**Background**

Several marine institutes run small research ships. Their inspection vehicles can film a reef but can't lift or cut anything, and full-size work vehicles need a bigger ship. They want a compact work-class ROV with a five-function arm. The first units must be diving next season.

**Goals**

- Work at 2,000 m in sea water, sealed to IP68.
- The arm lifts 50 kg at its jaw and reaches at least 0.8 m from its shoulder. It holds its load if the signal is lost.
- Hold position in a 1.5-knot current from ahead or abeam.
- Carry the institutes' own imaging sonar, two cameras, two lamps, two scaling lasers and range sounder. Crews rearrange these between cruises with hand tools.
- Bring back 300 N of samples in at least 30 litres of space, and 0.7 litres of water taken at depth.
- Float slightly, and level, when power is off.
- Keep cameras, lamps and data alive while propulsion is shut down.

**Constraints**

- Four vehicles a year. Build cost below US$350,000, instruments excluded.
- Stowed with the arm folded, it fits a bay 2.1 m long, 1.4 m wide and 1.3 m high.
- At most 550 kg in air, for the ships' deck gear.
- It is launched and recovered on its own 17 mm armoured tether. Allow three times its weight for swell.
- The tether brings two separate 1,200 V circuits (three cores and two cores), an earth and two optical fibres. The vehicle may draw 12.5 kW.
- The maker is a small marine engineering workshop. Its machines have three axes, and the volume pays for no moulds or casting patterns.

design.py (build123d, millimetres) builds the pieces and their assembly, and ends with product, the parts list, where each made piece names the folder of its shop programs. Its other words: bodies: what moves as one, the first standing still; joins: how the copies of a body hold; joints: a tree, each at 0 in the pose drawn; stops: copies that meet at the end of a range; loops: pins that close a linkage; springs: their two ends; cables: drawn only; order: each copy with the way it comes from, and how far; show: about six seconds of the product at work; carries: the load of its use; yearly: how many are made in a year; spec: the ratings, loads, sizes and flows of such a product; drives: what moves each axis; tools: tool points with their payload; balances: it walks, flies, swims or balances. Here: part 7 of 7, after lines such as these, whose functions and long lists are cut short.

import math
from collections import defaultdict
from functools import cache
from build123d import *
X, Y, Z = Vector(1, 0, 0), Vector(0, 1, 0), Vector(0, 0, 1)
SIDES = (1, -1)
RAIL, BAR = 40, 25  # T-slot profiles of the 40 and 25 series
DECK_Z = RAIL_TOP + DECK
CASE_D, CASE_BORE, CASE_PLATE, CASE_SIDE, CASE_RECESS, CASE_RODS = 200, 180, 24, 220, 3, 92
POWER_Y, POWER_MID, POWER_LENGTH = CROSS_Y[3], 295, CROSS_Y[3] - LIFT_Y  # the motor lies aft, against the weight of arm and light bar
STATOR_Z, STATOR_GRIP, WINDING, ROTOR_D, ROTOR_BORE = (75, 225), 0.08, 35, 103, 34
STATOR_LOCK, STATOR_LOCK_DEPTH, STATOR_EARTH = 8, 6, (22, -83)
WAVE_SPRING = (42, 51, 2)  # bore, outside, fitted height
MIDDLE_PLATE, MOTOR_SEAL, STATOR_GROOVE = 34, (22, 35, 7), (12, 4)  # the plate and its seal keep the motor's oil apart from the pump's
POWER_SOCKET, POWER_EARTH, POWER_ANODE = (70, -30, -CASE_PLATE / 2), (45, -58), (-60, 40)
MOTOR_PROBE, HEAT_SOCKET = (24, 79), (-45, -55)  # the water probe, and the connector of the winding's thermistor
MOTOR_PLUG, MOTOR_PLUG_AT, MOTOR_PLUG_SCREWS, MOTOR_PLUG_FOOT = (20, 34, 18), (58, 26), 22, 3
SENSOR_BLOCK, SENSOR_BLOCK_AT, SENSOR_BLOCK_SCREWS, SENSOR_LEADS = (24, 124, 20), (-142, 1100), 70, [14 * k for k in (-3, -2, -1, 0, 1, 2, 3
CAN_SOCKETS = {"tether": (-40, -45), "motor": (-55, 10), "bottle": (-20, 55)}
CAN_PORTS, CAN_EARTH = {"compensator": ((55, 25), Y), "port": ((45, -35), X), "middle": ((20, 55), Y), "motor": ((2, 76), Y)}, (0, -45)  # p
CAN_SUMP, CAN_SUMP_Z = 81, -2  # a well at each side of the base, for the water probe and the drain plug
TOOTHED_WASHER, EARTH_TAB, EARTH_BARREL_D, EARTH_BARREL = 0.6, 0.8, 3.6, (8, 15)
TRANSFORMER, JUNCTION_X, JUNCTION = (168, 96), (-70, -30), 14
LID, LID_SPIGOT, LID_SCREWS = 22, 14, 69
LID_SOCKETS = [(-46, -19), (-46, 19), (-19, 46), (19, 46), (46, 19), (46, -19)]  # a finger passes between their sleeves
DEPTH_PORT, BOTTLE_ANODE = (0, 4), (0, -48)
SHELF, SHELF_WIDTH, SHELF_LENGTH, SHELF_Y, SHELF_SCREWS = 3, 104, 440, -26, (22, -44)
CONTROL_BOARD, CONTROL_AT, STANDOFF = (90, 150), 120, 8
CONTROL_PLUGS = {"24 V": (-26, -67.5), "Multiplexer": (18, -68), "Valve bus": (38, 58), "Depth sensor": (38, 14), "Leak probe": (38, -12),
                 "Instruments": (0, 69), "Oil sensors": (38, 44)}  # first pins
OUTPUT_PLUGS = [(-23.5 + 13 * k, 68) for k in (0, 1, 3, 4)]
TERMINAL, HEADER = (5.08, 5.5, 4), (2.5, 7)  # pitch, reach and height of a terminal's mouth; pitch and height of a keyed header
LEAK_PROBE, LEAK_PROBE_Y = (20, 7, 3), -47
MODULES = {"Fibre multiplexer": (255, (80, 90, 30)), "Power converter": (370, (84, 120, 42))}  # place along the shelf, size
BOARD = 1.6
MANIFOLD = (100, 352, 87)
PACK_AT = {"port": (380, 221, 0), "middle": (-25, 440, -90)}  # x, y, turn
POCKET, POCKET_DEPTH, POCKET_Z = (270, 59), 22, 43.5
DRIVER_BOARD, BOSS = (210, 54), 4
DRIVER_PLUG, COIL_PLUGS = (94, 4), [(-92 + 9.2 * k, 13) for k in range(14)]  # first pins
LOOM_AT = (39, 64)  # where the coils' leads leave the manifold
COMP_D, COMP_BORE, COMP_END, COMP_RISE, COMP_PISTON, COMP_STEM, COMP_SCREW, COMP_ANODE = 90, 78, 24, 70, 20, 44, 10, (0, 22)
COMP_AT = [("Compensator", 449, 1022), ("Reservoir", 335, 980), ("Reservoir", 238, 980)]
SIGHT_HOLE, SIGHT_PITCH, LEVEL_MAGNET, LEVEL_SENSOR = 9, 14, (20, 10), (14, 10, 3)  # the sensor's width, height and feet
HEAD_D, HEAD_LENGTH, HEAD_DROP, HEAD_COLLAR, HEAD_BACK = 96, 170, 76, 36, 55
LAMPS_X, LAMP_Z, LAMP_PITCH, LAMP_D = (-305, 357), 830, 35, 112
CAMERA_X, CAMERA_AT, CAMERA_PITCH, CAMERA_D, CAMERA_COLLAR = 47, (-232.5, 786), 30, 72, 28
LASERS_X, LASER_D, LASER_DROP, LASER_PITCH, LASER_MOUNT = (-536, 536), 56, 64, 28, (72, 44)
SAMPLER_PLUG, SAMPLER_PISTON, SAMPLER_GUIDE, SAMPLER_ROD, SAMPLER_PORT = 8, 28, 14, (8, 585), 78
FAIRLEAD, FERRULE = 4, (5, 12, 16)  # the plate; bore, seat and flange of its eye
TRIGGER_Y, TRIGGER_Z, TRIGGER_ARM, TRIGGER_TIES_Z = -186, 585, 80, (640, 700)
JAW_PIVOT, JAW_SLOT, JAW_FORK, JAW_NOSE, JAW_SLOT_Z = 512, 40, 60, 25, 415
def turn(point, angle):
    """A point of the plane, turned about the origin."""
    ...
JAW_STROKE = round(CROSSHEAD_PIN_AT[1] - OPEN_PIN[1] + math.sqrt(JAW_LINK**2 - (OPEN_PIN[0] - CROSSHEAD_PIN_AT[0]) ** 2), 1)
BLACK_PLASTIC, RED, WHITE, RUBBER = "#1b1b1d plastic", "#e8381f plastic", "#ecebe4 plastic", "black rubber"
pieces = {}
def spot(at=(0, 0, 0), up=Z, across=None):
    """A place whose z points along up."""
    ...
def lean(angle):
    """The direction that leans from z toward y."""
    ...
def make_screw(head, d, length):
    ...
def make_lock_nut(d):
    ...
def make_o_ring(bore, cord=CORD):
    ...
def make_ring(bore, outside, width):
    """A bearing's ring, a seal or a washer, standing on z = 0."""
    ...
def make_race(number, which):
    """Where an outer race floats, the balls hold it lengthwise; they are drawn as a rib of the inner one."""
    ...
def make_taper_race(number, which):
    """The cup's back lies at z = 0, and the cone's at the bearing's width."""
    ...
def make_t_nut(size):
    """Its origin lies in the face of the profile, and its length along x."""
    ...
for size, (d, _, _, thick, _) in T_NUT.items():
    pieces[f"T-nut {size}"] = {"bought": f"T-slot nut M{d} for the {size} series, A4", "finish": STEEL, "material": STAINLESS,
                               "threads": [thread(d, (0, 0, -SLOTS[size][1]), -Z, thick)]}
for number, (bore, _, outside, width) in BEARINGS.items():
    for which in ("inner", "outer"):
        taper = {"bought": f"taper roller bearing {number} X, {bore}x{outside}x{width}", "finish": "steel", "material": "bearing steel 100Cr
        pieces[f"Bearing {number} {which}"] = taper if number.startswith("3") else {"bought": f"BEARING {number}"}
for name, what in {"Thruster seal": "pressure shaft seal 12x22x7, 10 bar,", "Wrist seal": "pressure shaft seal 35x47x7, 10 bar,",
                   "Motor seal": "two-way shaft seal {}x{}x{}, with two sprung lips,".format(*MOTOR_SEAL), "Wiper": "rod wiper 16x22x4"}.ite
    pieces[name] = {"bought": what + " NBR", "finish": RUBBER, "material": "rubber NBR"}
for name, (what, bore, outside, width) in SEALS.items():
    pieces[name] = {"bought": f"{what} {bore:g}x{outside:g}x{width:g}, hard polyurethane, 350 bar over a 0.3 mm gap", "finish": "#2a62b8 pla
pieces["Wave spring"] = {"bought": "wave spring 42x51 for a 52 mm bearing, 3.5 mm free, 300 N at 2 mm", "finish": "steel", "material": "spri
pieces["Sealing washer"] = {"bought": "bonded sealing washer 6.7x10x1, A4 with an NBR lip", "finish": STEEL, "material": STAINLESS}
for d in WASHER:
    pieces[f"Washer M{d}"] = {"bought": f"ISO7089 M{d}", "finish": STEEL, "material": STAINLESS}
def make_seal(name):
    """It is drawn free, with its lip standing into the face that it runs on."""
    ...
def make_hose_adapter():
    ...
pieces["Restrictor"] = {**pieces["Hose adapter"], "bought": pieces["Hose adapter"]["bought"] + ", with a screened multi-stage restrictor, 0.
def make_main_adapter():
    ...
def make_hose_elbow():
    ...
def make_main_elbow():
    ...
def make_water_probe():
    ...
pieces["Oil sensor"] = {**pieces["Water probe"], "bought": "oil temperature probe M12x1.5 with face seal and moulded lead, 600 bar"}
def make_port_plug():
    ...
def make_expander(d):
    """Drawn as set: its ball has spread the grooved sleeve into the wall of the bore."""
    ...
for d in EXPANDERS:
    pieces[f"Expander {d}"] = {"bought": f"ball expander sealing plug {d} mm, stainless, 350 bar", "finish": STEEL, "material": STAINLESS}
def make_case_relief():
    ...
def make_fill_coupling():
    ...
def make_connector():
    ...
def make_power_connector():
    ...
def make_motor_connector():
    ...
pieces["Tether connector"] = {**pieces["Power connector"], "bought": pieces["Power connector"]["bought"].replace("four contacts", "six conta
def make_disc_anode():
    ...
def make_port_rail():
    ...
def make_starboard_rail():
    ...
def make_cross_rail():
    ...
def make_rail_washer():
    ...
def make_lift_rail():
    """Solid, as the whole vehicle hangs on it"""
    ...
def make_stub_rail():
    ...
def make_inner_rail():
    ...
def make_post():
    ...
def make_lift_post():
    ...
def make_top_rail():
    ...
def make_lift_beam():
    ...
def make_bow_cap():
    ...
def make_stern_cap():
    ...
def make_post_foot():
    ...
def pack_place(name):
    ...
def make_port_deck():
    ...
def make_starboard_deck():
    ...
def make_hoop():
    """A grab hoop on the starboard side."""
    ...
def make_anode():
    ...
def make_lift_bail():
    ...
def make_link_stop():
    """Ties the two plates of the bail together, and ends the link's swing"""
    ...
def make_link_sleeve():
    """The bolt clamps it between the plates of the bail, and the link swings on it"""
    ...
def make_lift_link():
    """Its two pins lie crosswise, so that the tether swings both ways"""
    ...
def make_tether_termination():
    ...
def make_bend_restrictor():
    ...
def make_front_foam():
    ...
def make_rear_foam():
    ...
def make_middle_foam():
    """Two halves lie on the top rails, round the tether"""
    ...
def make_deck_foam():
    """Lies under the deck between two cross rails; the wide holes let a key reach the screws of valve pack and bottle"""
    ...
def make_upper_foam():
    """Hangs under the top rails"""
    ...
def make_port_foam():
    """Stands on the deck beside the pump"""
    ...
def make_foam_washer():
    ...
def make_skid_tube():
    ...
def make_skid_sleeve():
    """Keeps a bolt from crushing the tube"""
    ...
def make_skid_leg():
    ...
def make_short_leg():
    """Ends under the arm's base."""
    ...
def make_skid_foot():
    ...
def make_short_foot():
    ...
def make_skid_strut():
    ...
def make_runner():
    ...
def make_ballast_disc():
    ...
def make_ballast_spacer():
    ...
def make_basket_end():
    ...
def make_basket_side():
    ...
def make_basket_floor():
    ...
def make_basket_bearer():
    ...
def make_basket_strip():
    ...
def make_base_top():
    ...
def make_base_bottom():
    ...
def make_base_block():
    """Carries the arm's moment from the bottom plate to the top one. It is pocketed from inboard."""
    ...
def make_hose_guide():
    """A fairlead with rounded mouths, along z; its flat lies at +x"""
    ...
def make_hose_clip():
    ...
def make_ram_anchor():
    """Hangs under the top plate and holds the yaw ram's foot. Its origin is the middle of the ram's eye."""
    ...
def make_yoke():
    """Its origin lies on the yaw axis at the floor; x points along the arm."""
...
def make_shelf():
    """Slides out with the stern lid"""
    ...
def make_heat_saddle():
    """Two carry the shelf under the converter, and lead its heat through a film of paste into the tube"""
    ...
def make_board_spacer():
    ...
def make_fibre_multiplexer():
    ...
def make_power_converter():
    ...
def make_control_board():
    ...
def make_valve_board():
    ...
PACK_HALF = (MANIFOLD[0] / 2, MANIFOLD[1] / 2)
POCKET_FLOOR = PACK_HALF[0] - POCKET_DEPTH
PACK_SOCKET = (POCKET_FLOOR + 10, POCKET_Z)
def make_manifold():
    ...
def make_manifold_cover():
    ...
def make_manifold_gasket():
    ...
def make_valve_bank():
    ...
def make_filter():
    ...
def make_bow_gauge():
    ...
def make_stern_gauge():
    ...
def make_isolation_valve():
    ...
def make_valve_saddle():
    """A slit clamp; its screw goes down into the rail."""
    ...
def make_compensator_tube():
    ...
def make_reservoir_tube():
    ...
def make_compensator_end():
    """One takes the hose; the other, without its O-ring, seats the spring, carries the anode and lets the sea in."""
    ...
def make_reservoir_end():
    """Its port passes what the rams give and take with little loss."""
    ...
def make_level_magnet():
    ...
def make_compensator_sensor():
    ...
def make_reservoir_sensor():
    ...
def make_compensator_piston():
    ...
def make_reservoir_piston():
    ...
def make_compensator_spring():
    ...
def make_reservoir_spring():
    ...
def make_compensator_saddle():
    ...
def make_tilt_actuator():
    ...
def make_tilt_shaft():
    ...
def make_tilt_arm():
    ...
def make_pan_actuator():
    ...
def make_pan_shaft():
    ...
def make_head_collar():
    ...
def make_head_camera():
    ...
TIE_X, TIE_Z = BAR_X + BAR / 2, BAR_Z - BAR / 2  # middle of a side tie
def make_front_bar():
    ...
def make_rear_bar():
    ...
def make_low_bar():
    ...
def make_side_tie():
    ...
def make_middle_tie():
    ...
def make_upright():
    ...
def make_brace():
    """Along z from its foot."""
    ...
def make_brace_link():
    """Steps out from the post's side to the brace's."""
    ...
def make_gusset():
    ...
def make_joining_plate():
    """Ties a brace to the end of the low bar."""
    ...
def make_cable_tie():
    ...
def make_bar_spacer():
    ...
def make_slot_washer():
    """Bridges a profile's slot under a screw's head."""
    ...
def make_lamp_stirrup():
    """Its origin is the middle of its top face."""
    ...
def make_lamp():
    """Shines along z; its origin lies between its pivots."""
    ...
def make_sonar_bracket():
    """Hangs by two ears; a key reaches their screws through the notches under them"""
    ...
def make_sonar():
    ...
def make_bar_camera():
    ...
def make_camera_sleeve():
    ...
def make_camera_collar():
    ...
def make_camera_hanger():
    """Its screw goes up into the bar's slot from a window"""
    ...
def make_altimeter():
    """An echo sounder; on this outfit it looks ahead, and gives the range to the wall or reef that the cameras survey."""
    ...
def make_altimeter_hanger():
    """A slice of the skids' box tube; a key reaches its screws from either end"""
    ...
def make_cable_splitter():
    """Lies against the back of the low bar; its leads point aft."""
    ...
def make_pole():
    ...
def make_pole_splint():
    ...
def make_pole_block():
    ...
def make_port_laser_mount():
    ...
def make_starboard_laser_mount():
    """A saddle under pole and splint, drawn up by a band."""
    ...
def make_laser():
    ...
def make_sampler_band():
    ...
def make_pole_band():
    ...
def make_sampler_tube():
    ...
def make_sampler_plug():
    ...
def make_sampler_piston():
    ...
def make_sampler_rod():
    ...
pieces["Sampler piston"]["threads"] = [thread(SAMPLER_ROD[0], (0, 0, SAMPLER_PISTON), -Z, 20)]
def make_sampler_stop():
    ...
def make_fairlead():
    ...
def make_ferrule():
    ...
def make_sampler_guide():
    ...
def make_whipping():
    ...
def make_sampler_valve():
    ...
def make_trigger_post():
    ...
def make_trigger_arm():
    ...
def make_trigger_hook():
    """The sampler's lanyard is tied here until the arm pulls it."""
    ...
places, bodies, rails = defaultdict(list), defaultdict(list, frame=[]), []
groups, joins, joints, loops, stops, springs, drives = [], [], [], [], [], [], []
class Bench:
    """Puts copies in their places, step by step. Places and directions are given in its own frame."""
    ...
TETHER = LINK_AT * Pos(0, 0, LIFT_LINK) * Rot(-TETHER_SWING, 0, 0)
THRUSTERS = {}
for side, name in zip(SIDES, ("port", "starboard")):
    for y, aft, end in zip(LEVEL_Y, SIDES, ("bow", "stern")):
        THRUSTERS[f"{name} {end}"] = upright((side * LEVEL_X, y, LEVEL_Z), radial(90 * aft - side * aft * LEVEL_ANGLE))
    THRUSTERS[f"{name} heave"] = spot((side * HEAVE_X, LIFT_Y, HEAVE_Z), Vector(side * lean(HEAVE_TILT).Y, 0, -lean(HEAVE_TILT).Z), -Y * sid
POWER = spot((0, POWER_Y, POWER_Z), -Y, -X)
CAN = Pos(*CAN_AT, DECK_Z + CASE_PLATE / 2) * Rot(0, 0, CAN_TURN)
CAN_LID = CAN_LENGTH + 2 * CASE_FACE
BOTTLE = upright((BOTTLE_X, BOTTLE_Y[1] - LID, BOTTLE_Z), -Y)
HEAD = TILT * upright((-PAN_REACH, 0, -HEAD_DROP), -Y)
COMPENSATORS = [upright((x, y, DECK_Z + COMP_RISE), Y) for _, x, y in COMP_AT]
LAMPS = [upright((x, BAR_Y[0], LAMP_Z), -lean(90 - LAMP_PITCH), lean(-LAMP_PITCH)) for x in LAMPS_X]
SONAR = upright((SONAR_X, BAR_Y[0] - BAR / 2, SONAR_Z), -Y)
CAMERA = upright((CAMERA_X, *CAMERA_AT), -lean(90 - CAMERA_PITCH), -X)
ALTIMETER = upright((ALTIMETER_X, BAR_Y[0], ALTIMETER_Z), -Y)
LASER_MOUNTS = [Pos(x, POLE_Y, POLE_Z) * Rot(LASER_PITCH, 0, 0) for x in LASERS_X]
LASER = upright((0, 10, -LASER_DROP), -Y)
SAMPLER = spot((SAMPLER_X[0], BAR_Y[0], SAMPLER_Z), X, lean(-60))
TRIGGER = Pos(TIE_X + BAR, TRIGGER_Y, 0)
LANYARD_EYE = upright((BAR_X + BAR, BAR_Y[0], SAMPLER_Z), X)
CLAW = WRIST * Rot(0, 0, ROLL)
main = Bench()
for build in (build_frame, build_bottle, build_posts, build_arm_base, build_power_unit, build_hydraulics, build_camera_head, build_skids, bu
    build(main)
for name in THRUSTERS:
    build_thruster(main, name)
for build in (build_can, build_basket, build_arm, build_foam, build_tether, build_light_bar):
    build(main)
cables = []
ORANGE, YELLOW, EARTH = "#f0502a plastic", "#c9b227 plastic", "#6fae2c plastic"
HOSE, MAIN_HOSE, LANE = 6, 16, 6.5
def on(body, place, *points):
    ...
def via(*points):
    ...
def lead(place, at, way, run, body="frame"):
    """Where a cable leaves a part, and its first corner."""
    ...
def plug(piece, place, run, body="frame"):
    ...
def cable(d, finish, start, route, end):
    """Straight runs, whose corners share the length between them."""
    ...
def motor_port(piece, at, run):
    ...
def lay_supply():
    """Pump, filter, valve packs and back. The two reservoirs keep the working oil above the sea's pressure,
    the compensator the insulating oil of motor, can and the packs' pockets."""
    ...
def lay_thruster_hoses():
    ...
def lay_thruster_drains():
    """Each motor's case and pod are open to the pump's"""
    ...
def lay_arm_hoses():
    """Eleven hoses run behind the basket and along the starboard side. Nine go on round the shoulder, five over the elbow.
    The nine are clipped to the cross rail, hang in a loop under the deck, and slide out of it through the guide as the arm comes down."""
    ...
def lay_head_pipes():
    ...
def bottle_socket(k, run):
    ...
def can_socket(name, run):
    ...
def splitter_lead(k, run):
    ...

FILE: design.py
def lay_cables():
    well = via((100, 620, 1010), (107, 620, 830), (107, 703, 790))  # with slack for the tether's swing
    cable(12, ORANGE, lead(TETHER, (45, 0, 70), X, 65, "tether"), well + via((107, 703, 650), (-120, 1210, 650)), can_socket("tether", 100))
    cable(12, ORANGE, can_socket("motor", 50), [], plug("Motor connector", POWER * spot(POWER_SOCKET, -Z, -Y), 110))
    cable(10, ORANGE, can_socket("bottle", 35), via((-150, 1150, 560), (-170, 1030, 500)), bottle_socket(2, 70))
    sockets = {name: pack_place(name) * spot((PACK_SOCKET[0], PACK_HALF[1], PACK_SOCKET[1]), Y) for name in PACK_AT}
    cable(8, RUBBER, bottle_socket(4, 30), via((-190, 952, 422), (-190, 470, 422), (235, 470, 422), (235, 402, 410)), plug("Connector", sockets["middle"], 42))
    cable(8, RUBBER, bottle_socket(3, 36), via((-190, 958, 436), (-190, 470, 436), (300, 474, 436), (418, 474, 420)), plug("Connector", sockets["port"], 35))
    for k in (0, 1):
        x = -382 - 11 * k
        deck = via((x - 12, 960, 370), (x, 830, 314), (x, 240 - 11 * k, 314), (-290, 225 - 11 * k, 320), (-280, 90 - 11 * k, 440), (-250, 60 - 11 * k, 650))
        loop = via((-180, 55, 645), (-167, 45, 545), (-46, 45, 545), (-50, 90, 630))[:4 * k]
        cable(10, ORANGE, bottle_socket(k, 63 + 11 * k), deck + (loop or via((-150, 70, 660))), splitter_lead(2 + k, 70))
    for k, side in enumerate(SIDES[::-1]):
        inboard = via((side * 390, -108, 760), (side * 165, -78, 728), (side * 165, 40, 715))
        cable(5, RUBBER, lead(LASER_MOUNTS[k] * LASER, (0, 0, -50), -Z, 35), via((LASERS_X[k], -20, 840), (LASERS_X[k], -108, 780)) + inboard, splitter_lead(9 * k, 50))
        down = via((LAMPS_X[k], -100, 800), (LAMPS_X[k], -76, 722), (side * 150, -76, 722), (side * 150, 70, 722))
        cable(HOSE, RUBBER, lead(LAMPS[k], (0, 0, -72), -Z, 30), down, splitter_lead(1 + 7 * k, 80))
    coil = via(*[(92 + x, 70 + 1.6 * k, 868 + z) for k in range(20) for x, z in [turn((98, 0), 240 + 60 * k)]])  # the sonar's spare length
    cable(8, RUBBER, lead(SONAR, (0, 0, -134), -Z, 170), coil + via((150, 130, 880), (30, 130, 860)), splitter_lead(4, 140))
    cable(HOSE, RUBBER, lead(CAMERA, (0, 0, -104), -Z, 40), via((CAMERA_X, -40, 790), (CAMERA_X, 45, 760)), splitter_lead(6, 55))
    cable(HOSE, RUBBER, lead(ALTIMETER, (0, 0, -58), -Z, 60), via((165, -70, 770), (130, 45, 755)), splitter_lead(7, 55))
    slack = on("pan", HEAD, (0, 130, -210)) + via((60, 190, 600))
    cable(HOSE, RUBBER, lead(HEAD, (0, 0, -HEAD_BACK - HEAD_LENGTH / 2 - 24), -Z, 46, "pan"), slack, splitter_lead(5, 130))


def lay_sensor_leads():
    """Water, heat of winding and oil, and oil levels, by the sensor block to the bottle"""
    def from_block(k, run):
        return lead(Pos(*SENSOR_BLOCK_AT, DECK_Z), (0, SENSOR_LEADS[k], SENSOR_BLOCK[2]), Z, run)

    cable(8, RUBBER, from_block(0, 56), [], bottle_socket(5, 70))
    cable(4, RUBBER, from_block(1, 30), via((-160, 1040, 350), (-200, 1000, 330)), plug("Water probe", CAN * spot((CASE_SIDE / 2, 0, CAN_SUMP_Z), X), 30))
    for k, (place, (_, x, y)) in enumerate(zip(COMPENSATORS, COMP_AT), 2):
        at = SENSOR_BLOCK_AT[1] + SENSOR_LEADS[k]
        end = lead(place * Rot(0, 0, 30), (COMP_D / 2 + LEVEL_SENSOR[1] / 2, LEVEL_SENSOR[0] / 2, at - y), Y, 35)
        cable(4, RUBBER, from_block(k, 200), via((120, at, 528), (170, at, 445)), end)
    cable(HOSE, RUBBER, from_block(5, 240), via((45, 1278, 568)), motor_port("Connector", HEAT_SOCKET, 24))
    cable(4, RUBBER, from_block(6, 25), via((-130, 1262, 345)), motor_port("Water probe", MOTOR_PROBE, 22))
    cable(4, RUBBER, from_block(7, 40), [], plug("Water probe", POWER * spot((CASE_SIDE / 2, 0, POWER_MID), X), 18))


def wire(d, finish, place, *points):
    cable(d, finish, on("frame", place, *points), [], [])


def lay_bottle_wiring():
    """From the stern lid to the board and the modules"""
    board, (pitch, reach, mouth) = SHELF_Y + STANDOFF + BOARD, TERMINAL
    (mux_z, (*_, mux)), (supply_z, (_, supply_length, supply)) = MODULES.values()

    def from_lid(at, beside=0, run=23):
        return [(at[0] + beside, at[1], z) for z in (12 - LID, 10, run)]

    def to_header(name, step, rise):
        x, y = (at + pins * HEADER[0] for at, pins in zip(CONTROL_PLUGS[name], step))
        return [(x, board + HEADER[1] + up, CONTROL_AT - y) for up in (rise, 0)]

    for (x, y), socket, beside in zip(OUTPUT_PLUGS, (0, 0, 3, 4), (-2, 2, 2, -2)):
        ends = [(x - pitch / 2, board + mouth, CONTROL_AT - y - reach - run) for run in (13, 0)]
        wire(3, RED, BOTTLE, *from_lid(LID_SOCKETS[socket], beside), *ends)
    for socket, beside, pin in ((3, -2, 0.5), (4, 2, 1.5)):
        wire(2, YELLOW, BOTTLE, *from_lid(LID_SOCKETS[socket], beside, run=40), *to_header("Valve bus", (0, -pin), 16))
    wire(3.5, RED, BOTTLE, *from_lid(LID_SOCKETS[1], -2, run=45), *to_header("Instruments", (0, -2.5), 20))
    wire(3.5, WHITE, BOTTLE, *from_lid(LID_SOCKETS[5], run=28), (LID_SOCKETS[5][0], 8, 34), *to_header("Oil sensors", (0, -3.5), 18))
    wire(2, WHITE, BOTTLE, *from_lid(DEPTH_PORT, run=34), *to_header("Depth sensor", (0, -0.5), 14))
    z = LID_SPIGOT + SHELF + LEAK_PROBE[2] / 2
    wire(1.5, WHITE, BOTTLE, (LEAK_PROBE[0] / 2, LEAK_PROBE_Y, z), (16, LEAK_PROBE_Y, z), (18, -34, z + 4), (42, -34, z + 4), (46, 8, z + 8), *to_header("Leak probe", (0, -0.5), 20))
    for d, finish, socket, beside, z, top in ((4, ORANGE, 2, -2, supply_z - 35, supply), (2, YELLOW, 2, 2.5, mux_z - 15, mux), (3, RUBBER, 1, 2, mux_z, mux)):
        x, y = 0.7 * LID_SOCKETS[socket][0] + beside, LID_SOCKETS[socket][1]
        wire(d, finish, BOTTLE, *from_lid(LID_SOCKETS[socket], beside, run=60), (x, y, z), (x, SHELF_Y + top, z))
    corner, end = to_header("Multiplexer", (1.5, 0), 28)
    wire(3, RUBBER, BOTTLE, end, corner, (*corner[:2], mux_z - 30), (corner[0], SHELF_Y + mux, mux_z - 30))
    x, y = CONTROL_PLUGS["24 V"]
    for finish, x in ((RED, x), (RUBBER, x + pitch)):
        z, over = CONTROL_AT - y + reach, SHELF_Y + mux + 7
        wire(3, finish, BOTTLE, (x, board + mouth, z), (x, board + mouth, z + 13), (x, over + 5, z + 13), (x, over, supply_z - supply_length / 2))


def lay_pack_wiring():
    """In the pocket of each manifold: from its connector to the board, and from the board up to each coil"""
    header, roof, (x, z) = POCKET_FLOOR + BOSS + BOARD + HEADER[1], POCKET_Z + POCKET[1] / 2, PACK_SOCKET
    for place in map(pack_place, PACK_AT):
        for finish, pin in ((RED, 0.5), (YELLOW, 2.5)):
            y, at, beside = DRIVER_PLUG[0], POCKET_Z + DRIVER_PLUG[1] - pin * HEADER[0], z + 1.5 - pin
            wire(2, finish, place, (x, PACK_HALF[1] - 12, beside), (x, POCKET[0] / 2 - 10, beside), (header + 9, y + 12, at), (header + 8, y, at), (header, y, at))
        for k, (y, up) in enumerate(COIL_PLUGS):
            start, i, j = (y + HEADER[0] / 2, POCKET_Z + up), LOOM_AT[0] + 1.6 * (k % 4 - 1.5), LOOM_AT[1] + 1.6 * (1.5 - k // 4)
            wire(1.4, WHITE, place, (header, *start), (header + 8, *start), (i, j, roof - 7), (i, j, roof + 2), (i, j, MANIFOLD[2]))


def earth_wire(place, socket, screw, plate, inward, layer=0):
    """From a connector to its lug on the inside of the plate."""
    way, lug = (Vector(screw) - Vector(socket)).normalized(), CASE_FACE + TOOTHED_WASHER + layer * EARTH_TAB + EARTH_BARREL_D / 2
    start, end = Vector(socket) + way * 3.8, Vector(screw) - way * EARTH_BARREL[1]
    wire(2, EARTH, place, *[at + Z * (plate + inward * z) for at, z in ((start, 0), (start, 8), (start, 17), (end - way * 9, 17), (end - way * 3.5, lug), (end, lug))])


def spare_turn(radius, z, start, end):
    """The corners of a service loop that lies round the inside of a case."""
    return [radial(start + (end - start) * k / 6) * radius + Z * z for k in range(7)]


def lay_power_wiring():
    """From the can's lid to the transformer's terminals, from the motor's connector by its plug to the winding, and to earth.
    Each lead that joins a lid to its case has a service loop"""
    top = CASE_FACE + TRANSFORMER[1] + JUNCTION
    tails = (("tether", -3, 5, (80, 250, 480), (-62, 20)), ("tether", 3, 4, (70, 255, 470), (-38, 20)),  # the motor's cores, and the transformer's
             ("motor", 0, 5, (60, 130, -100), (-62, -20)), ("bottle", 0, 4, (48, 70, -90), (-38, -8)))
    for name, beside, d, (radius, *sweep), terminal in tails:
        x, y = CAN_SOCKETS[name]
        wire(d, ORANGE, CAN, (x, y + beside, CAN_LID), (x, y + beside, top + 14), *spare_turn(radius, top + 14, *sweep), (*terminal, top + 18), (*terminal, top))
    (x, y, _), (px, py), head, winding = POWER_SOCKET, MOTOR_PLUG_AT, CASE_FACE + MOTOR_PLUG[2] - 4, STATOR_Z[0] - WINDING
    wire(5, ORANGE, POWER, (x, y, 0), (x, y, head), (px, py - 30, head), (px, py - MOTOR_PLUG[1] / 2, head))
    wire(5, ORANGE, POWER, (px, py + MOTOR_PLUG[1] / 2, head), (px, py + 30, head), *spare_turn(70, head, 80, 260), radial(260) * 70 + Z * winding)
    wire(2, WHITE, POWER, (*HEAT_SOCKET, 0), (*HEAT_SOCKET, 16), *spare_turn(58, 16, 215, 60), radial(60) * 68 + Z * 26, radial(60) * 68 + Z * winding)
    earth_wire(POWER, (x, y), POWER_EARTH, 0, 1)
    core, lug = Vector(STATOR_EARTH), CASE_FACE + TOOTHED_WASHER + EARTH_TAB + EARTH_BARREL_D / 2
    way = (core - Vector(POWER_EARTH)).normalized()
    end = Vector(POWER_EARTH) + way * EARTH_BARREL[1] + Z * lug
    wire(2, EARTH, POWER, radial(110) * 85 + Z * STATOR_Z[0], *spare_turn(85, 16, 110, 270), end + way * 12, end)
    for layer, socket in enumerate(CAN_SOCKETS.values()):
        earth_wire(CAN, socket, CAN_EARTH, CAN_LID, -1, layer)


def lay_lanyard():
    """From the sampler's rod through the eye, and down to the hook. It has a weak link of 150 N, which parts when the arm pulls on past the stop."""
    end = SAMPLER_PLUG + SAMPLER_PISTON - 18 + SAMPLER_ROD[1]
    route = on("frame", LANYARD_EYE, (0, 0, FAIRLEAD + 16), (0, -14, FAIRLEAD + 16)) + via((TIE_X + BAR + 18, TRIGGER_Y - 22, 700))
    cable(3, "#2fb08a plastic", lead(SAMPLER, (0, 0, end), Z, 40, "sampler"), route, lead(TRIGGER, (3, -18, TRIGGER_Z - 58), lean(-10), 40))


for lay in (lay_supply, lay_thruster_hoses, lay_thruster_drains, lay_arm_hoses, lay_head_pipes, lay_cables, lay_sensor_leads, lay_lanyard, lay_power_wiring,
            lay_bottle_wiring, lay_pack_wiring):
    lay()

if __name__ == "__main__":
    assembly = Compound(children=[
        *[at * make_port_rail() for at in places["Port rail"]],  # Port rail
        *[at * make_cross_rail() for at in places["Cross rail"]],  # Cross rail
        *[at * make_lift_rail() for at in places["Lift rail"]],  # Lift rail
        *[at * make_stub_rail() for at in places["Stub rail"]],  # Stub rail
        *[at * make_screw("Button", 8, 60) for at in places["Button screw M8x60"]],  # Button screw M8x60
        *[at * make_rail_washer() for at in places["Rail washer"]],  # Rail washer
        *[at * make_screw("Cap", 8, 65) for at in places["Cap screw M8x65"]],  # Cap screw M8x65
        *[at * make_inner_rail() for at in places["Inner rail"]],  # Inner rail
        *[at * make_starboard_rail() for at in places["Starboard rail"]],  # Starboard rail
        *[at * make_hose_clip() for at in places["Hose clip"]],  # Hose clip
        *[at * make_t_nut(40) for at in places["T-nut 40"]],  # T-nut 40
        *[at * make_screw("Button", 6, 12) for at in places["Button screw M6x12"]],  # Button screw M6x12
        *[at * make_hoop() for at in places["Hoop"]],  # Hoop
        *[at * make_lock_nut(12) for at in places["Lock nut M12"]],  # Lock nut M12
        *[at * make_anode() for at in places["Anode"]],  # Anode
        *[at * make_screw("Cap", 6, 20) for at in places["Cap screw M6x20"]],  # Cap screw M6x20
        *[at * make_port_deck() for at in places["Port deck"]],  # Port deck
        *[at * make_ring(6.4, 12, 1.6) for at in places["Washer M6"]],  # Washer M6
        *[at * make_screw("Button", 6, 25) for at in places["Button screw M6x25"]],  # Button screw M6x25
        *[at * make_starboard_deck() for at in places["Starboard deck"]],  # Starboard deck
        *[at * make_stern_lid() for at in places["Stern lid"]],  # Stern lid
        *[at * make_o_ring(122, 2.5) for at in places["O-ring 122x2.5"]],  # O-ring 122x2.5
        *[at * make_connector() for at in places["Connector"]],  # Connector
        *[at * make_depth_sensor() for at in places["Depth sensor"]],  # Depth sensor
        *[at * make_disc_anode() for at in places["Disc anode"]],  # Disc anode
        *[at * make_screw("Cap", 5, 12) for at in places["Cap screw M5x12"]],  # Cap screw M5x12
        *[at * make_shelf() for at in places["Shelf"]],  # Shelf
        *[at * make_leak_probe() for at in places["Leak probe"]],  # Leak probe
        *[at * make_screw("Button", 5, 14) for at in places["Button screw M5x14"]],  # Button screw M5x14
        *[at * make_board_spacer() for at in places["Board spacer"]],  # Board spacer
        *[at * make_control_board() for at in places["Control board"]],  # Control board
        *[at * make_screw("Cap", 3, 14) for at in places["Cap screw M3x14"]],  # Cap screw M3x14
        *[at * make_fibre_multiplexer() for at in places["Fibre multiplexer"]],  # Fibre multiplexer
        *[at * make_power_converter() for at in places["Power converter"]],  # Power converter
        *[at * make_screw("Button", 4, 10) for at in places["Button screw M4x10"]],  # Button screw M4x10
        *[at * make_heat_saddle() for at in places["Heat saddle"]],  # Heat saddle
        *[at * make_screw("Cap", 4, 16) for at in places["Cap screw M4x16"]],  # Cap screw M4x16
        *[at * make_bottle_tube() for at in places["Bottle tube"]],  # Bottle tube
        *[at * make_screw("Cap", 5, 35) for at in places["Cap screw M5x35"]],  # Cap screw M5x35
        *[at * make_bow_lid() for at in places["Bow lid"]],  # Bow lid
        *[at * make_vent_plug() for at in places["Vent plug"]],  # Vent plug
        *[at * make_stern_stand() for at in places["Stern stand"]],  # Stern stand
        *[at * make_bow_stand() for at in places["Bow stand"]],  # Bow stand
        *[at * make_screw("Cap", 5, 50) for at in places["Cap screw M5x50"]],  # Cap screw M5x50
        *[at * make_ring(8.4, 16, 1.6) for at in places["Washer M8"]],  # Washer M8
        *[at * make_screw("Cap", 8, 30) for at in places["Cap screw M8x30"]],  # Cap screw M8x30
        *[at * make_post() for at in places["Post"]],  # Post
        *[at * make_screw("Cap", 6, 45) for at in places["Cap screw M6x45"]],  # Cap screw M6x45
        *[at * make_lift_post() for at in places["Lift post"]],  # Lift post
        *[at * make_screw("Cap", 10, 65) for at in places["Cap screw M10x65"]],  # Cap screw M10x65
        *[at * make_post_foot() for at in places["Post foot"]],  # Post foot
        *[at * make_t_nut(25) for at in places["T-nut 25"]],  # T-nut 25
        *[at * make_ring(5.3, 10, 1) for at in places["Washer M5"]],  # Washer M5
        *[at * make_screw("Cap", 5, 16) for at in places["Cap screw M5x16"]],  # Cap screw M5x16
        *[at * make_screw("Stud", 5, 230) for at in places["Stud M5x230"]],  # Stud M5x230
        *[at * make_lock_nut(5) for at in places["Lock nut M5"]],  # Lock nut M5
        *[at * make_base_top() for at in places["Base top"]],  # Base top
        *[at * make_base_block() for at in places["Base block"]],  # Base block
        *[at * make_screw("Sunk", 8, 30) for at in places["Sunk screw M8x30"]],  # Sunk screw M8x30
        *[at * make_hose_guide() for at in places["Hose guide"]],  # Hose guide
        *[at * make_screw("Button", 5, 18) for at in places["Button screw M5x18"]],  # Button screw M5x18
        *[at * make_ram_anchor() for at in places["Ram anchor"]],  # Ram anchor
        *[at * make_base_bottom() for at in places["Base bottom"]],  # Base bottom
        *[at * make_yoke() for at in places["Yoke"]],  # Yoke
        *[at * make_large_bush() for at in places["Large bush"]],  # Large bush
        *[at * make_small_bush() for at in places["Small bush"]],  # Small bush
        *[at * make_yaw_pin() for at in places["Yaw pin"]],  # Yaw pin
        *[at * make_pin_cap() for at in places["Pin cap"]],  # Pin cap
        *[at * make_screw("Sunk", 6, 16) for at in places["Sunk screw M6x16"]],  # Sunk screw M6x16
        *[at * make_ram_foot() for at in places["Ram foot"]],  # Ram foot
        *[at * make_anchor_bush() for at in places["Anchor bush"]],  # Anchor bush
        *[at * make_back_up_ring() for at in places["Back-up ring"]],  # Back-up ring
        *[at * make_o_ring(28, 2.5) for at in places["O-ring 28x2.5"]],  # O-ring 28x2.5
        *[at * make_short_barrel() for at in places["Short barrel"]],  # Short barrel
        *[at * make_short_rod() for at in places["Short rod"]],  # Short rod
        *[at * make_o_ring(9, 1.8) for at in places["O-ring 9x1.8"]],  # O-ring 9x1.8
        *[at * make_ram_piston() for at in places["Ram piston"]],  # Ram piston
        *[at * make_seal("Ram piston seal") for at in places["Ram piston seal"]],  # Ram piston seal
        *[at * make_ram_gland() for at in places["Ram gland"]],  # Ram gland
        *[at * make_seal("Rod guide") for at in places["Rod guide"]],  # Rod guide
        *[at * make_seal("Rod seal") for at in places["Rod seal"]],  # Rod seal
        *[at * make_ring(16, 22, 4) for at in places["Wiper"]],  # Wiper
        *[at * make_hose_elbow() for at in places["Hose elbow"]],  # Hose elbow
        *[at * make_rod_eye() for at in places["Rod eye"]],  # Rod eye
        *[at * make_eye_bush() for at in places["Eye bush"]],  # Eye bush
        *[at * make_rod_pin() for at in places["Rod pin"]],  # Rod pin
        *[at * make_short_spacer() for at in places["Short spacer"]],  # Short spacer
        *[at * make_short_pin() for at in places["Short pin"]],  # Short pin
        *[at * make_ring(10.5, 20, 2) for at in places["Washer M10"]],  # Washer M10
        *[at * make_screw("Cap", 10, 55) for at in places["Cap screw M10x55"]],  # Cap screw M10x55
        *[at * make_middle_plate() for at in places["Middle plate"]],  # Middle plate
        *[at * make_motor_shaft() for at in places["Motor shaft"]],  # Motor shaft
        *[at * make_rotor() for at in places["Rotor"]],  # Rotor
        *[at * make_race("6205", "inner") for at in places["Bearing 6205 inner"]],  # Bearing 6205 inner
        *[at * make_race("6205", "outer") for at in places["Bearing 6205 outer"]],  # Bearing 6205 outer
        *[at * make_ring(*MOTOR_SEAL) for at in places["Motor seal"]],  # Motor seal
        *[at * make_o_ring(187, 2.5) for at in places["O-ring 187x2.5"]],  # O-ring 187x2.5
        *[at * make_motor_tube() for at in places["Motor tube"]],  # Motor tube
        *[at * make_stator() for at in places["Stator"]],  # Stator
        *[at * make_screw("Set", 8, 16) for at in places["Set screw M8x16"]],  # Set screw M8x16
        *[at * make_ring(*WAVE_SPRING) for at in places["Wave spring"]],  # Wave spring
        *[at * make_motor_end_plate() for at in places["Motor end plate"]],  # Motor end plate
        *[at * make_motor_connector() for at in places["Motor connector"]],  # Motor connector
        *[at * make_water_probe() for at in places["Water probe"]],  # Water probe
        *[at * make_water_probe() for at in places["Oil sensor"]],  # Oil sensor
        *[at * make_port_plug() for at in places["Port plug"]],  # Port plug
        *[at * make_fill_coupling() for at in places["Fill coupling"]],  # Fill coupling
        *[at * make_motor_plug() for at in places["Motor plug"]],  # Motor plug
        *[at * make_screw("Cap", 4, 10) for at in places["Cap screw M4x10"]],  # Cap screw M4x10
        *[at * make_toothed_washer() for at in places["Toothed washer"]],  # Toothed washer
        *[at * make_earth_lug() for at in places["Earth lug"]],  # Earth lug
        *[at * make_screw("Cap", 5, 10) for at in places["Cap screw M5x10"]],  # Cap screw M5x10
        *[at * make_pump_dowel() for at in places["Pump dowel"]],  # Pump dowel
        *[at * make_pump_diamond_pin() for at in places["Pump diamond pin"]],  # Pump diamond pin
        *[at * make_coupling() for at in places["Coupling"]],  # Coupling
        *[at * make_pump() for at in places["Pump"]],  # Pump
        *[at * make_pump_shaft() for at in places["Pump shaft"]],  # Pump shaft
        *[at * make_screw("Cap", 8, 25) for at in places["Cap screw M8x25"]],  # Cap screw M8x25
        *[at * make_outlet_back_up_ring() for at in places["Outlet back-up ring"]],  # Outlet back-up ring
        *[at * make_o_ring(16, 2.5) for at in places["O-ring 16x2.5"]],  # O-ring 16x2.5
        *[at * make_pump_tube() for at in places["Pump tube"]],  # Pump tube
        *[at * make_pump_end_plate() for at in places["Pump end plate"]],  # Pump end plate
        *[at * make_screw("Stud", 8, 575) for at in places["Stud M8x575"]],  # Stud M8x575
        *[at * make_large_toothed_washer() for at in places["Toothed washer M8"]],  # Toothed washer M8
        *[at * make_lock_nut(8) for at in places["Lock nut M8"]],  # Lock nut M8
        *[at * make_main_adapter() for at in places["Main adapter"]],  # Main adapter
        *[at * make_hose_adapter() for at in places["Hose adapter"]],  # Hose adapter
        *[at * make_case_relief() for at in places["Case relief"]],  # Case relief
        *[at * make_main_elbow() for at in places["Main elbow"]],  # Main elbow
        *[at * make_sensor_block() for at in places["Sensor block"]],  # Sensor block
        *[at * make_screw("Button", 5, 25) for at in places["Button screw M5x25"]],  # Button screw M5x25
        *[at * make_manifold() for at in places["Manifold"]],  # Manifold
        *[at * make_valve_bank() for at in places["Valve bank"]],  # Valve bank
        *[at * make_valve_board() for at in places["Valve board"]],  # Valve board
        *[at * make_screw("Cap", 3, 8) for at in places["Cap screw M3x8"]],  # Cap screw M3x8
        *[at * make_manifold_gasket() for at in places["Manifold gasket"]],  # Manifold gasket
        *[at * make_manifold_cover() for at in places["Manifold cover"]],  # Manifold cover
        *[at * make_hose_adapter() for at in places["Restrictor"]],  # Restrictor
        *[at * make_port_foam() for at in places["Port foam"]],  # Port foam
        *[at * make_screw("Stud", 6, 170) for at in places["Stud M6x170"]],  # Stud M6x170
        *[at * make_lock_nut(6) for at in places["Lock nut M6"]],  # Lock nut M6
        *[at * make_filter() for at in places["Filter"]],  # Filter
        *[at * make_screw("Cap", 6, 22) for at in places["Cap screw M6x22"]],  # Cap screw M6x22
        *[at * make_stern_gauge() for at in places["Stern gauge"]],  # Stern gauge
        *[at * make_valve_saddle() for at in places["Valve saddle"]],  # Valve saddle
        *[at * make_isolation_valve() for at in places["Isolation valve"]],  # Isolation valve
        *[at * make_screw("Cap", 6, 80) for at in places["Cap screw M6x80"]],  # Cap screw M6x80
        *[at * make_compensator_tube() for at in places["Compensator tube"]],  # Compensator tube
        *[at * make_compensator_piston() for at in places["Compensator piston"]],  # Compensator piston
        *[at * make_level_magnet() for at in places["Level magnet"]],  # Level magnet
        *[at * make_screw("Sunk", 4, 20) for at in places["Sunk screw M4x20"]],  # Sunk screw M4x20
        *[at * make_o_ring(74, 2.5) for at in places["O-ring 74x2.5"]],  # O-ring 74x2.5
        *[at * make_compensator_end() for at in places["Compensator end"]],  # Compensator end
        *[at * make_compensator_spring() for at in places["Compensator spring"]],  # Compensator spring
        *[at * make_compensator_sensor() for at in places["Compensator sensor"]],  # Compensator sensor
        *[at * make_screw("Button", 6, 22) for at in places["Button screw M6x22"]],  # Button screw M6x22
        *[at * make_screw("Button", 6, 20) for at in places["Button screw M6x20"]],  # Button screw M6x20
        *[at * make_compensator_saddle() for at in places["Compensator saddle"]],  # Compensator saddle
        *[at * make_screw("Cap", 6, 55) for at in places["Cap screw M6x55"]],  # Cap screw M6x55
        *[at * make_reservoir_tube() for at in places["Reservoir tube"]],  # Reservoir tube
        *[at * make_reservoir_piston() for at in places["Reservoir piston"]],  # Reservoir piston
        *[at * make_reservoir_end() for at in places["Reservoir end"]],  # Reservoir end
        *[at * make_reservoir_spring() for at in places["Reservoir spring"]],  # Reservoir spring
        *[at * make_reservoir_sensor() for at in places["Reservoir sensor"]],  # Reservoir sensor
        *[at * make_tilt_actuator() for at in places["Tilt actuator"]],  # Tilt actuator
        *[at * make_tilt_shaft() for at in places["Tilt shaft"]],  # Tilt shaft
        *[at * make_screw("Cap", 5, 100) for at in places["Cap screw M5x100"]],  # Cap screw M5x100
        *[at * make_bow_gauge() for at in places["Bow gauge"]],  # Bow gauge
        *[at * make_tilt_arm() for at in places["Tilt arm"]],  # Tilt arm
        *[at * make_screw("Cap", 5, 22) for at in places["Cap screw M5x22"]],  # Cap screw M5x22
        *[at * make_pan_actuator() for at in places["Pan actuator"]],  # Pan actuator
        *[at * make_pan_shaft() for at in places["Pan shaft"]],  # Pan shaft
        *[at * make_screw("Sunk", 5, 22) for at in places["Sunk screw M5x22"]],  # Sunk screw M5x22
        *[at * make_head_collar() for at in places["Head collar"]],  # Head collar
        *[at * make_screw("Cap", 5, 20) for at in places["Cap screw M5x20"]],  # Cap screw M5x20
        *[at * make_head_camera() for at in places["Head camera"]],  # Head camera
        *[at * make_screw("Cap", 5, 25) for at in places["Cap screw M5x25"]],  # Cap screw M5x25
        *[at * make_ballast_spacer() for at in places["Ballast spacer"]],  # Ballast spacer
        *[at * make_ballast_disc() for at in places["Ballast disc"]],  # Ballast disc
        *[at * make_screw("Cap", 10, 100) for at in places["Cap screw M10x100"]],  # Cap screw M10x100
        *[at * make_skid_tube() for at in places["Skid tube"]],  # Skid tube
        *[at * make_skid_sleeve() for at in places["Skid sleeve"]],  # Skid sleeve
        *[at * make_skid_leg() for at in places["Skid leg"]],  # Skid leg
        *[at * make_skid_foot() for at in places["Skid foot"]],  # Skid foot
        *[at * make_runner() for at in places["Runner"]],  # Runner
        *[at * make_screw("Cap", 8, 80) for at in places["Cap screw M8x80"]],  # Cap screw M8x80
        *[at * make_skid_strut() for at in places["Skid strut"]],  # Skid strut
        *[at * make_screw("Cap", 8, 90) for at in places["Cap screw M8x90"]],  # Cap screw M8x90
        *[at * make_screw("Cap", 6, 16) for at in places["Cap screw M6x16"]],  # Cap screw M6x16
        *[at * make_short_leg() for at in places["Short leg"]],  # Short leg
        *[at * make_short_foot() for at in places["Short foot"]],  # Short foot
        *[at * make_bow_cap() for at in places["Bow cap"]],  # Bow cap
        *[at * make_screw("Sunk", 6, 30) for at in places["Sunk screw M6x30"]],  # Sunk screw M6x30
        *[at * make_stern_cap() for at in places["Stern cap"]],  # Stern cap
        *[at * make_lift_beam() for at in places["Lift beam"]],  # Lift beam
        *[at * make_lift_bail() for at in places["Lift bail"]],  # Lift bail
        *[at * make_link_stop() for at in places["Link stop"]],  # Link stop
        *[at * make_lift_link() for at in places["Lift link"]],  # Lift link
        *[at * make_link_sleeve() for at in places["Link sleeve"]],  # Link sleeve
        *[at * make_screw("Cap", 10, 70) for at in places["Cap screw M10x70"]],  # Cap screw M10x70
        *[at * make_lock_nut(10) for at in places["Lock nut M10"]],  # Lock nut M10
        *[at * make_screw("Cap", 16, 80) for at in places["Cap screw M16x80"]],  # Cap screw M16x80
        *[at * make_lock_nut(16) for at in places["Lock nut M16"]],  # Lock nut M16
        *[at * make_top_rail() for at in places["Top rail"]],  # Top rail
        *[at * make_level_spider() for at in places["Level spider"]],  # Level spider
        *[at * make_screw("Button", 6, 18) for at in places["Button screw M6x18"]],  # Button screw M6x18

        *[at * make_thruster_motor() for at in places["Thruster motor"]],  # Thruster motor
        *[at * make_thruster_shaft() for at in places["Thruster shaft"]],  # Thruster shaft
        *[at * make_race("6001", "inner") for at in places["Bearing 6001 inner"]],  # Bearing 6001 inner
        *[at * make_race("6001", "outer") for at in places["Bearing 6001 outer"]],  # Bearing 6001 outer
        *[at * make_o_ring(29, 2.5) for at in places["O-ring 29x2.5"]],  # O-ring 29x2.5
        *[at * make_thruster_pod() for at in places["Thruster pod"]],  # Thruster pod
        *[at * make_thruster_circlip() for at in places["Thruster circlip"]],  # Thruster circlip
        *[at * make_ring(12, 22, 7) for at in places["Thruster seal"]],  # Thruster seal
        *[at * make_propeller() for at in places["Propeller"]],  # Propeller
        *[at * make_duct() for at in places["Blue duct"]],  # Blue duct
        *[at * make_screw("Button", 5, 20) for at in places["Button screw M5x20"]],  # Button screw M5x20
        *[at * make_duct() for at in places["Black duct"]],  # Black duct
        *[at * make_heave_spider() for at in places["Heave spider"]],  # Heave spider
        *[at * make_can_base() for at in places["Can base"]],  # Can base
        *[at * make_transformer() for at in places["Transformer"]],  # Transformer
        *[at * make_screw("Cap", 10, 110) for at in places["Cap screw M10x110"]],  # Cap screw M10x110
        *[at * make_can_tube() for at in places["Can tube"]],  # Can tube
        *[at * make_can_lid() for at in places["Can lid"]],  # Can lid
        *[at * make_power_connector() for at in places["Tether connector"]],  # Tether connector
        *[at * make_power_connector() for at in places["Power connector"]],  # Power connector
        *[at * make_screw("Stud", 8, 195) for at in places["Stud M8x195"]],  # Stud M8x195
        *[at * make_basket_floor() for at in places["Basket floor"]],  # Basket floor
        *[at * make_basket_bearer() for at in places["Basket bearer"]],  # Basket bearer
        *[at * make_screw("Button", 6, 30) for at in places["Button screw M6x30"]],  # Button screw M6x30
        *[at * make_basket_side() for at in places["Basket side"]],  # Basket side
        *[at * make_basket_end() for at in places["Basket end"]],  # Basket end
        *[at * make_basket_strip() for at in places["Basket strip"]],  # Basket strip
        *[at * make_screw("Button", 8, 70) for at in places["Button screw M8x70"]],  # Button screw M8x70
        *[at * make_elbow_block() for at in places["Elbow block"]],  # Elbow block
        *[at * make_cheek_dowel() for at in places["Cheek dowel"]],  # Cheek dowel
        *[at * make_claw_body() for at in places["Claw body"]],  # Claw body
        *[at * make_jaw_piston() for at in places["Jaw piston"]],  # Jaw piston
        *[at * make_seal("Jaw piston seal") for at in places["Jaw piston seal"]],  # Jaw piston seal
        *[at * make_expander(5) for at in places["Expander 5"]],  # Expander 5
        *[at * make_o_ring(26, 2.5) for at in places["O-ring 26x2.5"]],  # O-ring 26x2.5
        *[at * make_o_ring(5, 1.5) for at in places["O-ring 5x1.5"]],  # O-ring 5x1.5
        *[at * make_wrist_shaft() for at in places["Wrist shaft"]],  # Wrist shaft
        *[at * make_expander(8) for at in places["Expander 8"]],  # Expander 8
        *[at * make_screw("Sunk", 6, 20) for at in places["Sunk screw M6x20"]],  # Sunk screw M6x20
        *[at * make_crosshead() for at in places["Crosshead"]],  # Crosshead
        *[at * make_finger_plate() for at in places["Finger plate"]],  # Finger plate
        *[at * make_finger_bush() for at in places["Finger bush"]],  # Finger bush
        *[at * make_finger_spacer() for at in places["Finger spacer"]],  # Finger spacer
        *[at * make_screw("Button", 5, 40) for at in places["Button screw M5x40"]],  # Button screw M5x40
        *[at * make_jaw_pin() for at in places["Jaw pin"]],  # Jaw pin
        *[at * make_jaw_cap() for at in places["Jaw cap"]],  # Jaw cap
        *[at * make_screw("Sunk", 10, 20) for at in places["Sunk screw M10x20"]],  # Sunk screw M10x20
        *[at * make_jaw_link() for at in places["Jaw link"]],  # Jaw link
        *[at * make_crosshead_pin() for at in places["Crosshead pin"]],  # Crosshead pin
        *[at * make_claw_cap() for at in places["Claw cap"]],  # Claw cap
        *[at * make_finger_pin() for at in places["Finger pin"]],  # Finger pin
        *[at * make_wrist_tube() for at in places["Wrist tube"]],  # Wrist tube
        *[at * make_seal("Union seal") for at in places["Union seal"]],  # Union seal
        *[at * make_taper_race("32004", "inner") for at in places["Bearing 32004 inner"]],  # Bearing 32004 inner
        *[at * make_taper_race("32004", "outer") for at in places["Bearing 32004 outer"]],  # Bearing 32004 outer
        *[at * make_taper_race("32005", "inner") for at in places["Bearing 32005 inner"]],  # Bearing 32005 inner
        *[at * make_taper_race("32005", "outer") for at in places["Bearing 32005 outer"]],  # Bearing 32005 outer
        *[at * make_ring(35, 47, 7) for at in places["Wrist seal"]],  # Wrist seal
        *[at * make_o_ring(71, 2.5) for at in places["O-ring 71x2.5"]],  # O-ring 71x2.5
        *[at * make_wrist_housing() for at in places["Wrist housing"]],  # Wrist housing
        *[at * make_rope_guard() for at in places["Rope guard"]],  # Rope guard
        *[at * make_wrist_nut() for at in places["Wrist nut"]],  # Wrist nut
        *[at * make_wrist_cone() for at in places["Wrist cone"]],  # Wrist cone
        *[at * make_o_ring(76, 2.5) for at in places["O-ring 76x2.5"]],  # O-ring 76x2.5
        *[at * make_dowel() for at in places["Dowel"]],  # Dowel
        *[at * make_wrist_motor() for at in places["Wrist motor"]],  # Wrist motor
        *[at * make_wrist_motor_output() for at in places["Wrist motor output"]],  # Wrist motor output
        *[at * make_ring(6.7, 10, 1) for at in places["Sealing washer"]],  # Sealing washer
        *[at * make_screw("Cap", 6, 90) for at in places["Cap screw M6x90"]],  # Cap screw M6x90
        *[at * make_cone_dowel() for at in places["Cone dowel"]],  # Cone dowel
        *[at * make_screw("Cap", 12, 55) for at in places["Cap screw M12x55"]],  # Cap screw M12x55
        *[at * make_inner_cheek() for at in places["Inner cheek"]],  # Inner cheek
        *[at * make_screw("Cap", 5, 18) for at in places["Cap screw M5x18"]],  # Cap screw M5x18
        *[at * make_foot_bush() for at in places["Foot bush"]],  # Foot bush
        *[at * make_pin_sleeve() for at in places["Pin sleeve"]],  # Pin sleeve
        *[at * make_long_spacer() for at in places["Long spacer"]],  # Long spacer
        *[at * make_long_barrel() for at in places["Long barrel"]],  # Long barrel
        *[at * make_long_rod() for at in places["Long rod"]],  # Long rod
        *[at * make_outer_cheek() for at in places["Outer cheek"]],  # Outer cheek
        *[at * make_cheek_spacer() for at in places["Cheek spacer"]],  # Cheek spacer
        *[at * make_arm_web() for at in places["Arm web"]],  # Arm web
        *[at * make_web_dowel() for at in places["Web dowel"]],  # Web dowel
        *[at * make_side_plate() for at in places["Side plate"]],  # Side plate
        *[at * make_inner_side_plate() for at in places["Inner side plate"]],  # Inner side plate
        *[at * make_side_cover() for at in places["Side cover"]],  # Side cover
        *[at * make_screw("Button", 4, 12) for at in places["Button screw M4x12"]],  # Button screw M4x12
        *[at * make_screw("Sunk", 6, 14) for at in places["Sunk screw M6x14"]],  # Sunk screw M6x14
        *[at * make_long_pin() for at in places["Long pin"]],  # Long pin
        *[at * make_elbow_pin() for at in places["Elbow pin"]],  # Elbow pin
        *[at * make_elbow_cap() for at in places["Elbow cap"]],  # Elbow cap
        *[at * make_screw("Sunk", 8, 20) for at in places["Sunk screw M8x20"]],  # Sunk screw M8x20
        *[at * make_upper_foam() for at in places["Upper foam"]],  # Upper foam
        *[at * make_screw("Stud", 6, 180) for at in places["Stud M6x180"]],  # Stud M6x180
        *[at * make_front_foam() for at in places["Front foam"]],  # Front foam
        *[at * make_foam_washer() for at in places["Foam washer"]],  # Foam washer
        *[at * make_screw("Stud", 8, 290) for at in places["Stud M8x290"]],  # Stud M8x290
        *[at * make_rear_foam() for at in places["Rear foam"]],  # Rear foam
        *[at * make_middle_foam() for at in places["Middle foam"]],  # Middle foam
        *[at * make_deck_foam() for at in places["Deck foam"]],  # Deck foam
        *[at * make_screw("Cap", 6, 140) for at in places["Cap screw M6x140"]],  # Cap screw M6x140
        *[at * make_tether_termination() for at in places["Tether termination"]],  # Tether termination
        *[at * make_bend_restrictor() for at in places["Bend restrictor"]],  # Bend restrictor
        *[at * make_screw("Cap", 16, 65) for at in places["Cap screw M16x65"]],  # Cap screw M16x65
        *[at * make_front_bar() for at in places["Front bar"]],  # Front bar
        *[at * make_middle_tie() for at in places["Middle tie"]],  # Middle tie
        *[at * make_rear_bar() for at in places["Rear bar"]],  # Rear bar
        *[at * make_screw("Button", 6, 40) for at in places["Button screw M6x40"]],  # Button screw M6x40
        *[at * make_lamp_stirrup() for at in places["Lamp stirrup"]],  # Lamp stirrup
        *[at * make_screw("Button", 5, 10) for at in places["Button screw M5x10"]],  # Button screw M5x10
        *[at * make_lamp() for at in places["Lamp"]],  # Lamp
        *[at * make_screw("Button", 6, 14) for at in places["Button screw M6x14"]],  # Button screw M6x14
        *[at * make_side_tie() for at in places["Side tie"]],  # Side tie
        *[at * make_fairlead() for at in places["Fairlead"]],  # Fairlead
        *[at * make_ferrule() for at in places["Ferrule"]],  # Ferrule
        *[at * make_brace() for at in places["Brace"]],  # Brace
        *[at * make_slot_washer() for at in places["Slot washer"]],  # Slot washer
        *[at * make_screw("Button", 5, 35) for at in places["Button screw M5x35"]],  # Button screw M5x35
        *[at * make_upright() for at in places["Upright"]],  # Upright
        *[at * make_gusset() for at in places["Gusset"]],  # Gusset
        *[at * make_low_bar() for at in places["Low bar"]],  # Low bar
        *[at * make_joining_plate() for at in places["Joining plate"]],  # Joining plate
        *[at * make_screw("Button", 5, 12) for at in places["Button screw M5x12"]],  # Button screw M5x12
        *[at * make_cable_tie() for at in places["Cable tie"]],  # Cable tie
        *[at * make_cable_splitter() for at in places["Cable splitter"]],  # Cable splitter
        *[at * make_screw("Button", 5, 16) for at in places["Button screw M5x16"]],  # Button screw M5x16
        *[at * make_camera_collar() for at in places["Camera collar"]],  # Camera collar
        *[at * make_camera_sleeve() for at in places["Camera sleeve"]],  # Camera sleeve
        *[at * make_bar_camera() for at in places["Bar camera"]],  # Bar camera
        *[at * make_camera_hanger() for at in places["Camera hanger"]],  # Camera hanger
        *[at * make_screw("Cap", 6, 25) for at in places["Cap screw M6x25"]],  # Cap screw M6x25
        *[at * make_sonar_bracket() for at in places["Sonar bracket"]],  # Sonar bracket
        *[at * make_screw("Cap", 6, 35) for at in places["Cap screw M6x35"]],  # Cap screw M6x35
        *[at * make_sonar() for at in places["Sonar"]],  # Sonar
        *[at * make_altimeter_hanger() for at in places["Altimeter hanger"]],  # Altimeter hanger
        *[at * make_altimeter() for at in places["Altimeter"]],  # Altimeter
        *[at * make_trigger_post() for at in places["Trigger post"]],  # Trigger post
        *[at * make_trigger_arm() for at in places["Trigger arm"]],  # Trigger arm
        *[at * make_trigger_hook() for at in places["Trigger hook"]],  # Trigger hook
        *[at * make_pole() for at in places["Pole"]],  # Pole
        *[at * make_starboard_laser_mount() for at in places["Starboard laser mount"]],  # Starboard laser mount
        *[at * make_pole_splint() for at in places["Pole splint"]],  # Pole splint
        *[at * make_pole_band() for at in places["Pole band"]],  # Pole band
        *[at * make_pole_block() for at in places["Pole block"]],  # Pole block
        *[at * make_port_laser_mount() for at in places["Port laser mount"]],  # Port laser mount
        *[at * make_screw("Set", 6, 12) for at in places["Set screw M6x12"]],  # Set screw M6x12
        *[at * make_laser() for at in places["Laser"]],  # Laser
        *[at * make_screw("Set", 4, 8) for at in places["Set screw M4x8"]],  # Set screw M4x8
        *[at * make_screw("Cap", 5, 70) for at in places["Cap screw M5x70"]],  # Cap screw M5x70
        *[at * make_sampler_tube() for at in places["Sampler tube"]],  # Sampler tube
        *[at * make_sampler_plug() for at in places["Sampler plug"]],  # Sampler plug
        *[at * make_sampler_valve() for at in places["Sampler valve"]],  # Sampler valve
        *[at * make_sampler_piston() for at in places["Sampler piston"]],  # Sampler piston
        *[at * make_o_ring(72, 2.5) for at in places["O-ring 72x2.5"]],  # O-ring 72x2.5
        *[at * make_sampler_rod() for at in places["Sampler rod"]],  # Sampler rod
        *[at * make_sampler_stop() for at in places["Sampler stop"]],  # Sampler stop
        *[at * make_sampler_guide() for at in places["Sampler guide"]],  # Sampler guide
        *[at * make_whipping() for at in places["Whipping"]],  # Whipping
        *[at * make_sampler_band() for at in places["Sampler band"]],  # Sampler band
        *[at * make_bar_spacer() for at in places["Bar spacer"]],  # Bar spacer
        *[at * make_brace_link() for at in places["Brace link"]],  # Brace link
    ])

product = {
    "name": "Compact work-class ROV with a five-function arm",
    "yearly": 4,

    "pieces": pieces,
    "bodies": dict(bodies),
    "joins": joins,
    "joints": joints,
    "loops": loops,
    "stops": stops,
    "springs": springs,
    "drives": drives,
    "tools": [{"on": "Claw body-1", "at": Bench(CLAW).point((0, 0, JAW_PIVOT + 60)), "payload_kg": 50}],
    "balances": True,
    # Supply: the tether brings two 1200 V circuits, earth and two fibres. Each circuit has its own contactor and insulation monitor on deck,
    # and the stop button there cuts both. Three cores pass through the can to the 11 kW motor (6.5 A); two feed the 1.5 kVA transformer (1.3 A)
    # through a fuse. So cameras, lamps and telemetry run with the pump stopped.
    # Its earth goes to a lug on the can's lid, on to one on the motor's end plate, and from there to the stator's core.
    # 48 V, 12 A: from the can to the converter in the bottle. 24 V, 20 A: from the converter to the control board, whose fused
    # outputs feed the two lamps (3.3 A each, dimmed) by the first trunk, and each valve pack (2.5 A) by its own lead, with RS485.
    # The second trunk has four outputs, each fused and switched in its plus lead: sonar and altimeter (1 A), bar camera (0.35 A),
    # head camera (0.5 A) and lasers (0.1 A). Depth sensor (read to 18 bits, 2.5 cm) and multiplexer plug in inside the bottle.
    # The sixth lead of the bottle brings the winding's thermistor, the temperature sensor of the pump's oil, the water probes of motor and can,
    # and the three level sensors (24 V, 0.06 A) to the control board. Over 90 C, or over the lower limits that the test on deck gives for winding
    # and oil, with water, or under a quarter of the fill, the deck unit warns and opens the motor's contactor.
    # Each valve board drives the 0.3 A coils of its bank: the middle one for the six thrusters, the port one for yaw, shoulder, elbow,
    # wrist, jaw, tilt and pan. Without telemetry the spools centre and the pilot checks hold the arm.
    # Oil: 207 bar up to 27 l/min; above that the pump holds its power, to 48 l/min at 118 bar. Six thrusters at full speed take 43 l/min.
    # With syntactic foam, oil and ballast it floats level, by about 3 kg.
    "cables": cables,
    "order": groups + [step for step in main.steps if step["put"]],
    "show": [
        {"move": {name: 1080 for name in THRUSTERS}, "seconds": 1, "steady": True},
        {"light": True, "seconds": 0.3},
        {"move": {"yaw": -55, "shoulder": -20, "elbow": 58, "wrist": 0, "jaw": 0, "tilt": 25, "pan": -30}, "seconds": 1.5},
        {"move": {"yaw": -55, "shoulder": -52, "elbow": 58, "wrist": 128, "jaw": JAW_STROKE}, "seconds": 1.3},
        {"move": {"yaw": -55, "shoulder": -52, "elbow": 58, "wrist": 128, "jaw": 0}, "seconds": 0.5},
        {"move": {"yaw": 0, "shoulder": 0, "elbow": 0, "wrist": 0, "jaw": 0, "tilt": 0, "pan": 0}, "seconds": 1.6},
    ],
    "carries": [{"on": ["Basket floor-1"], "newtons": 300}],
    "spec": {"grams": 406000, "volts": 1200, "watts": 12500, "ip": 68,
             "loads": [{"in": copy, "bar": 207} for copy in ("Short barrel-1", "Short barrel-2", "Long barrel-1", "Claw body-1")]},
}
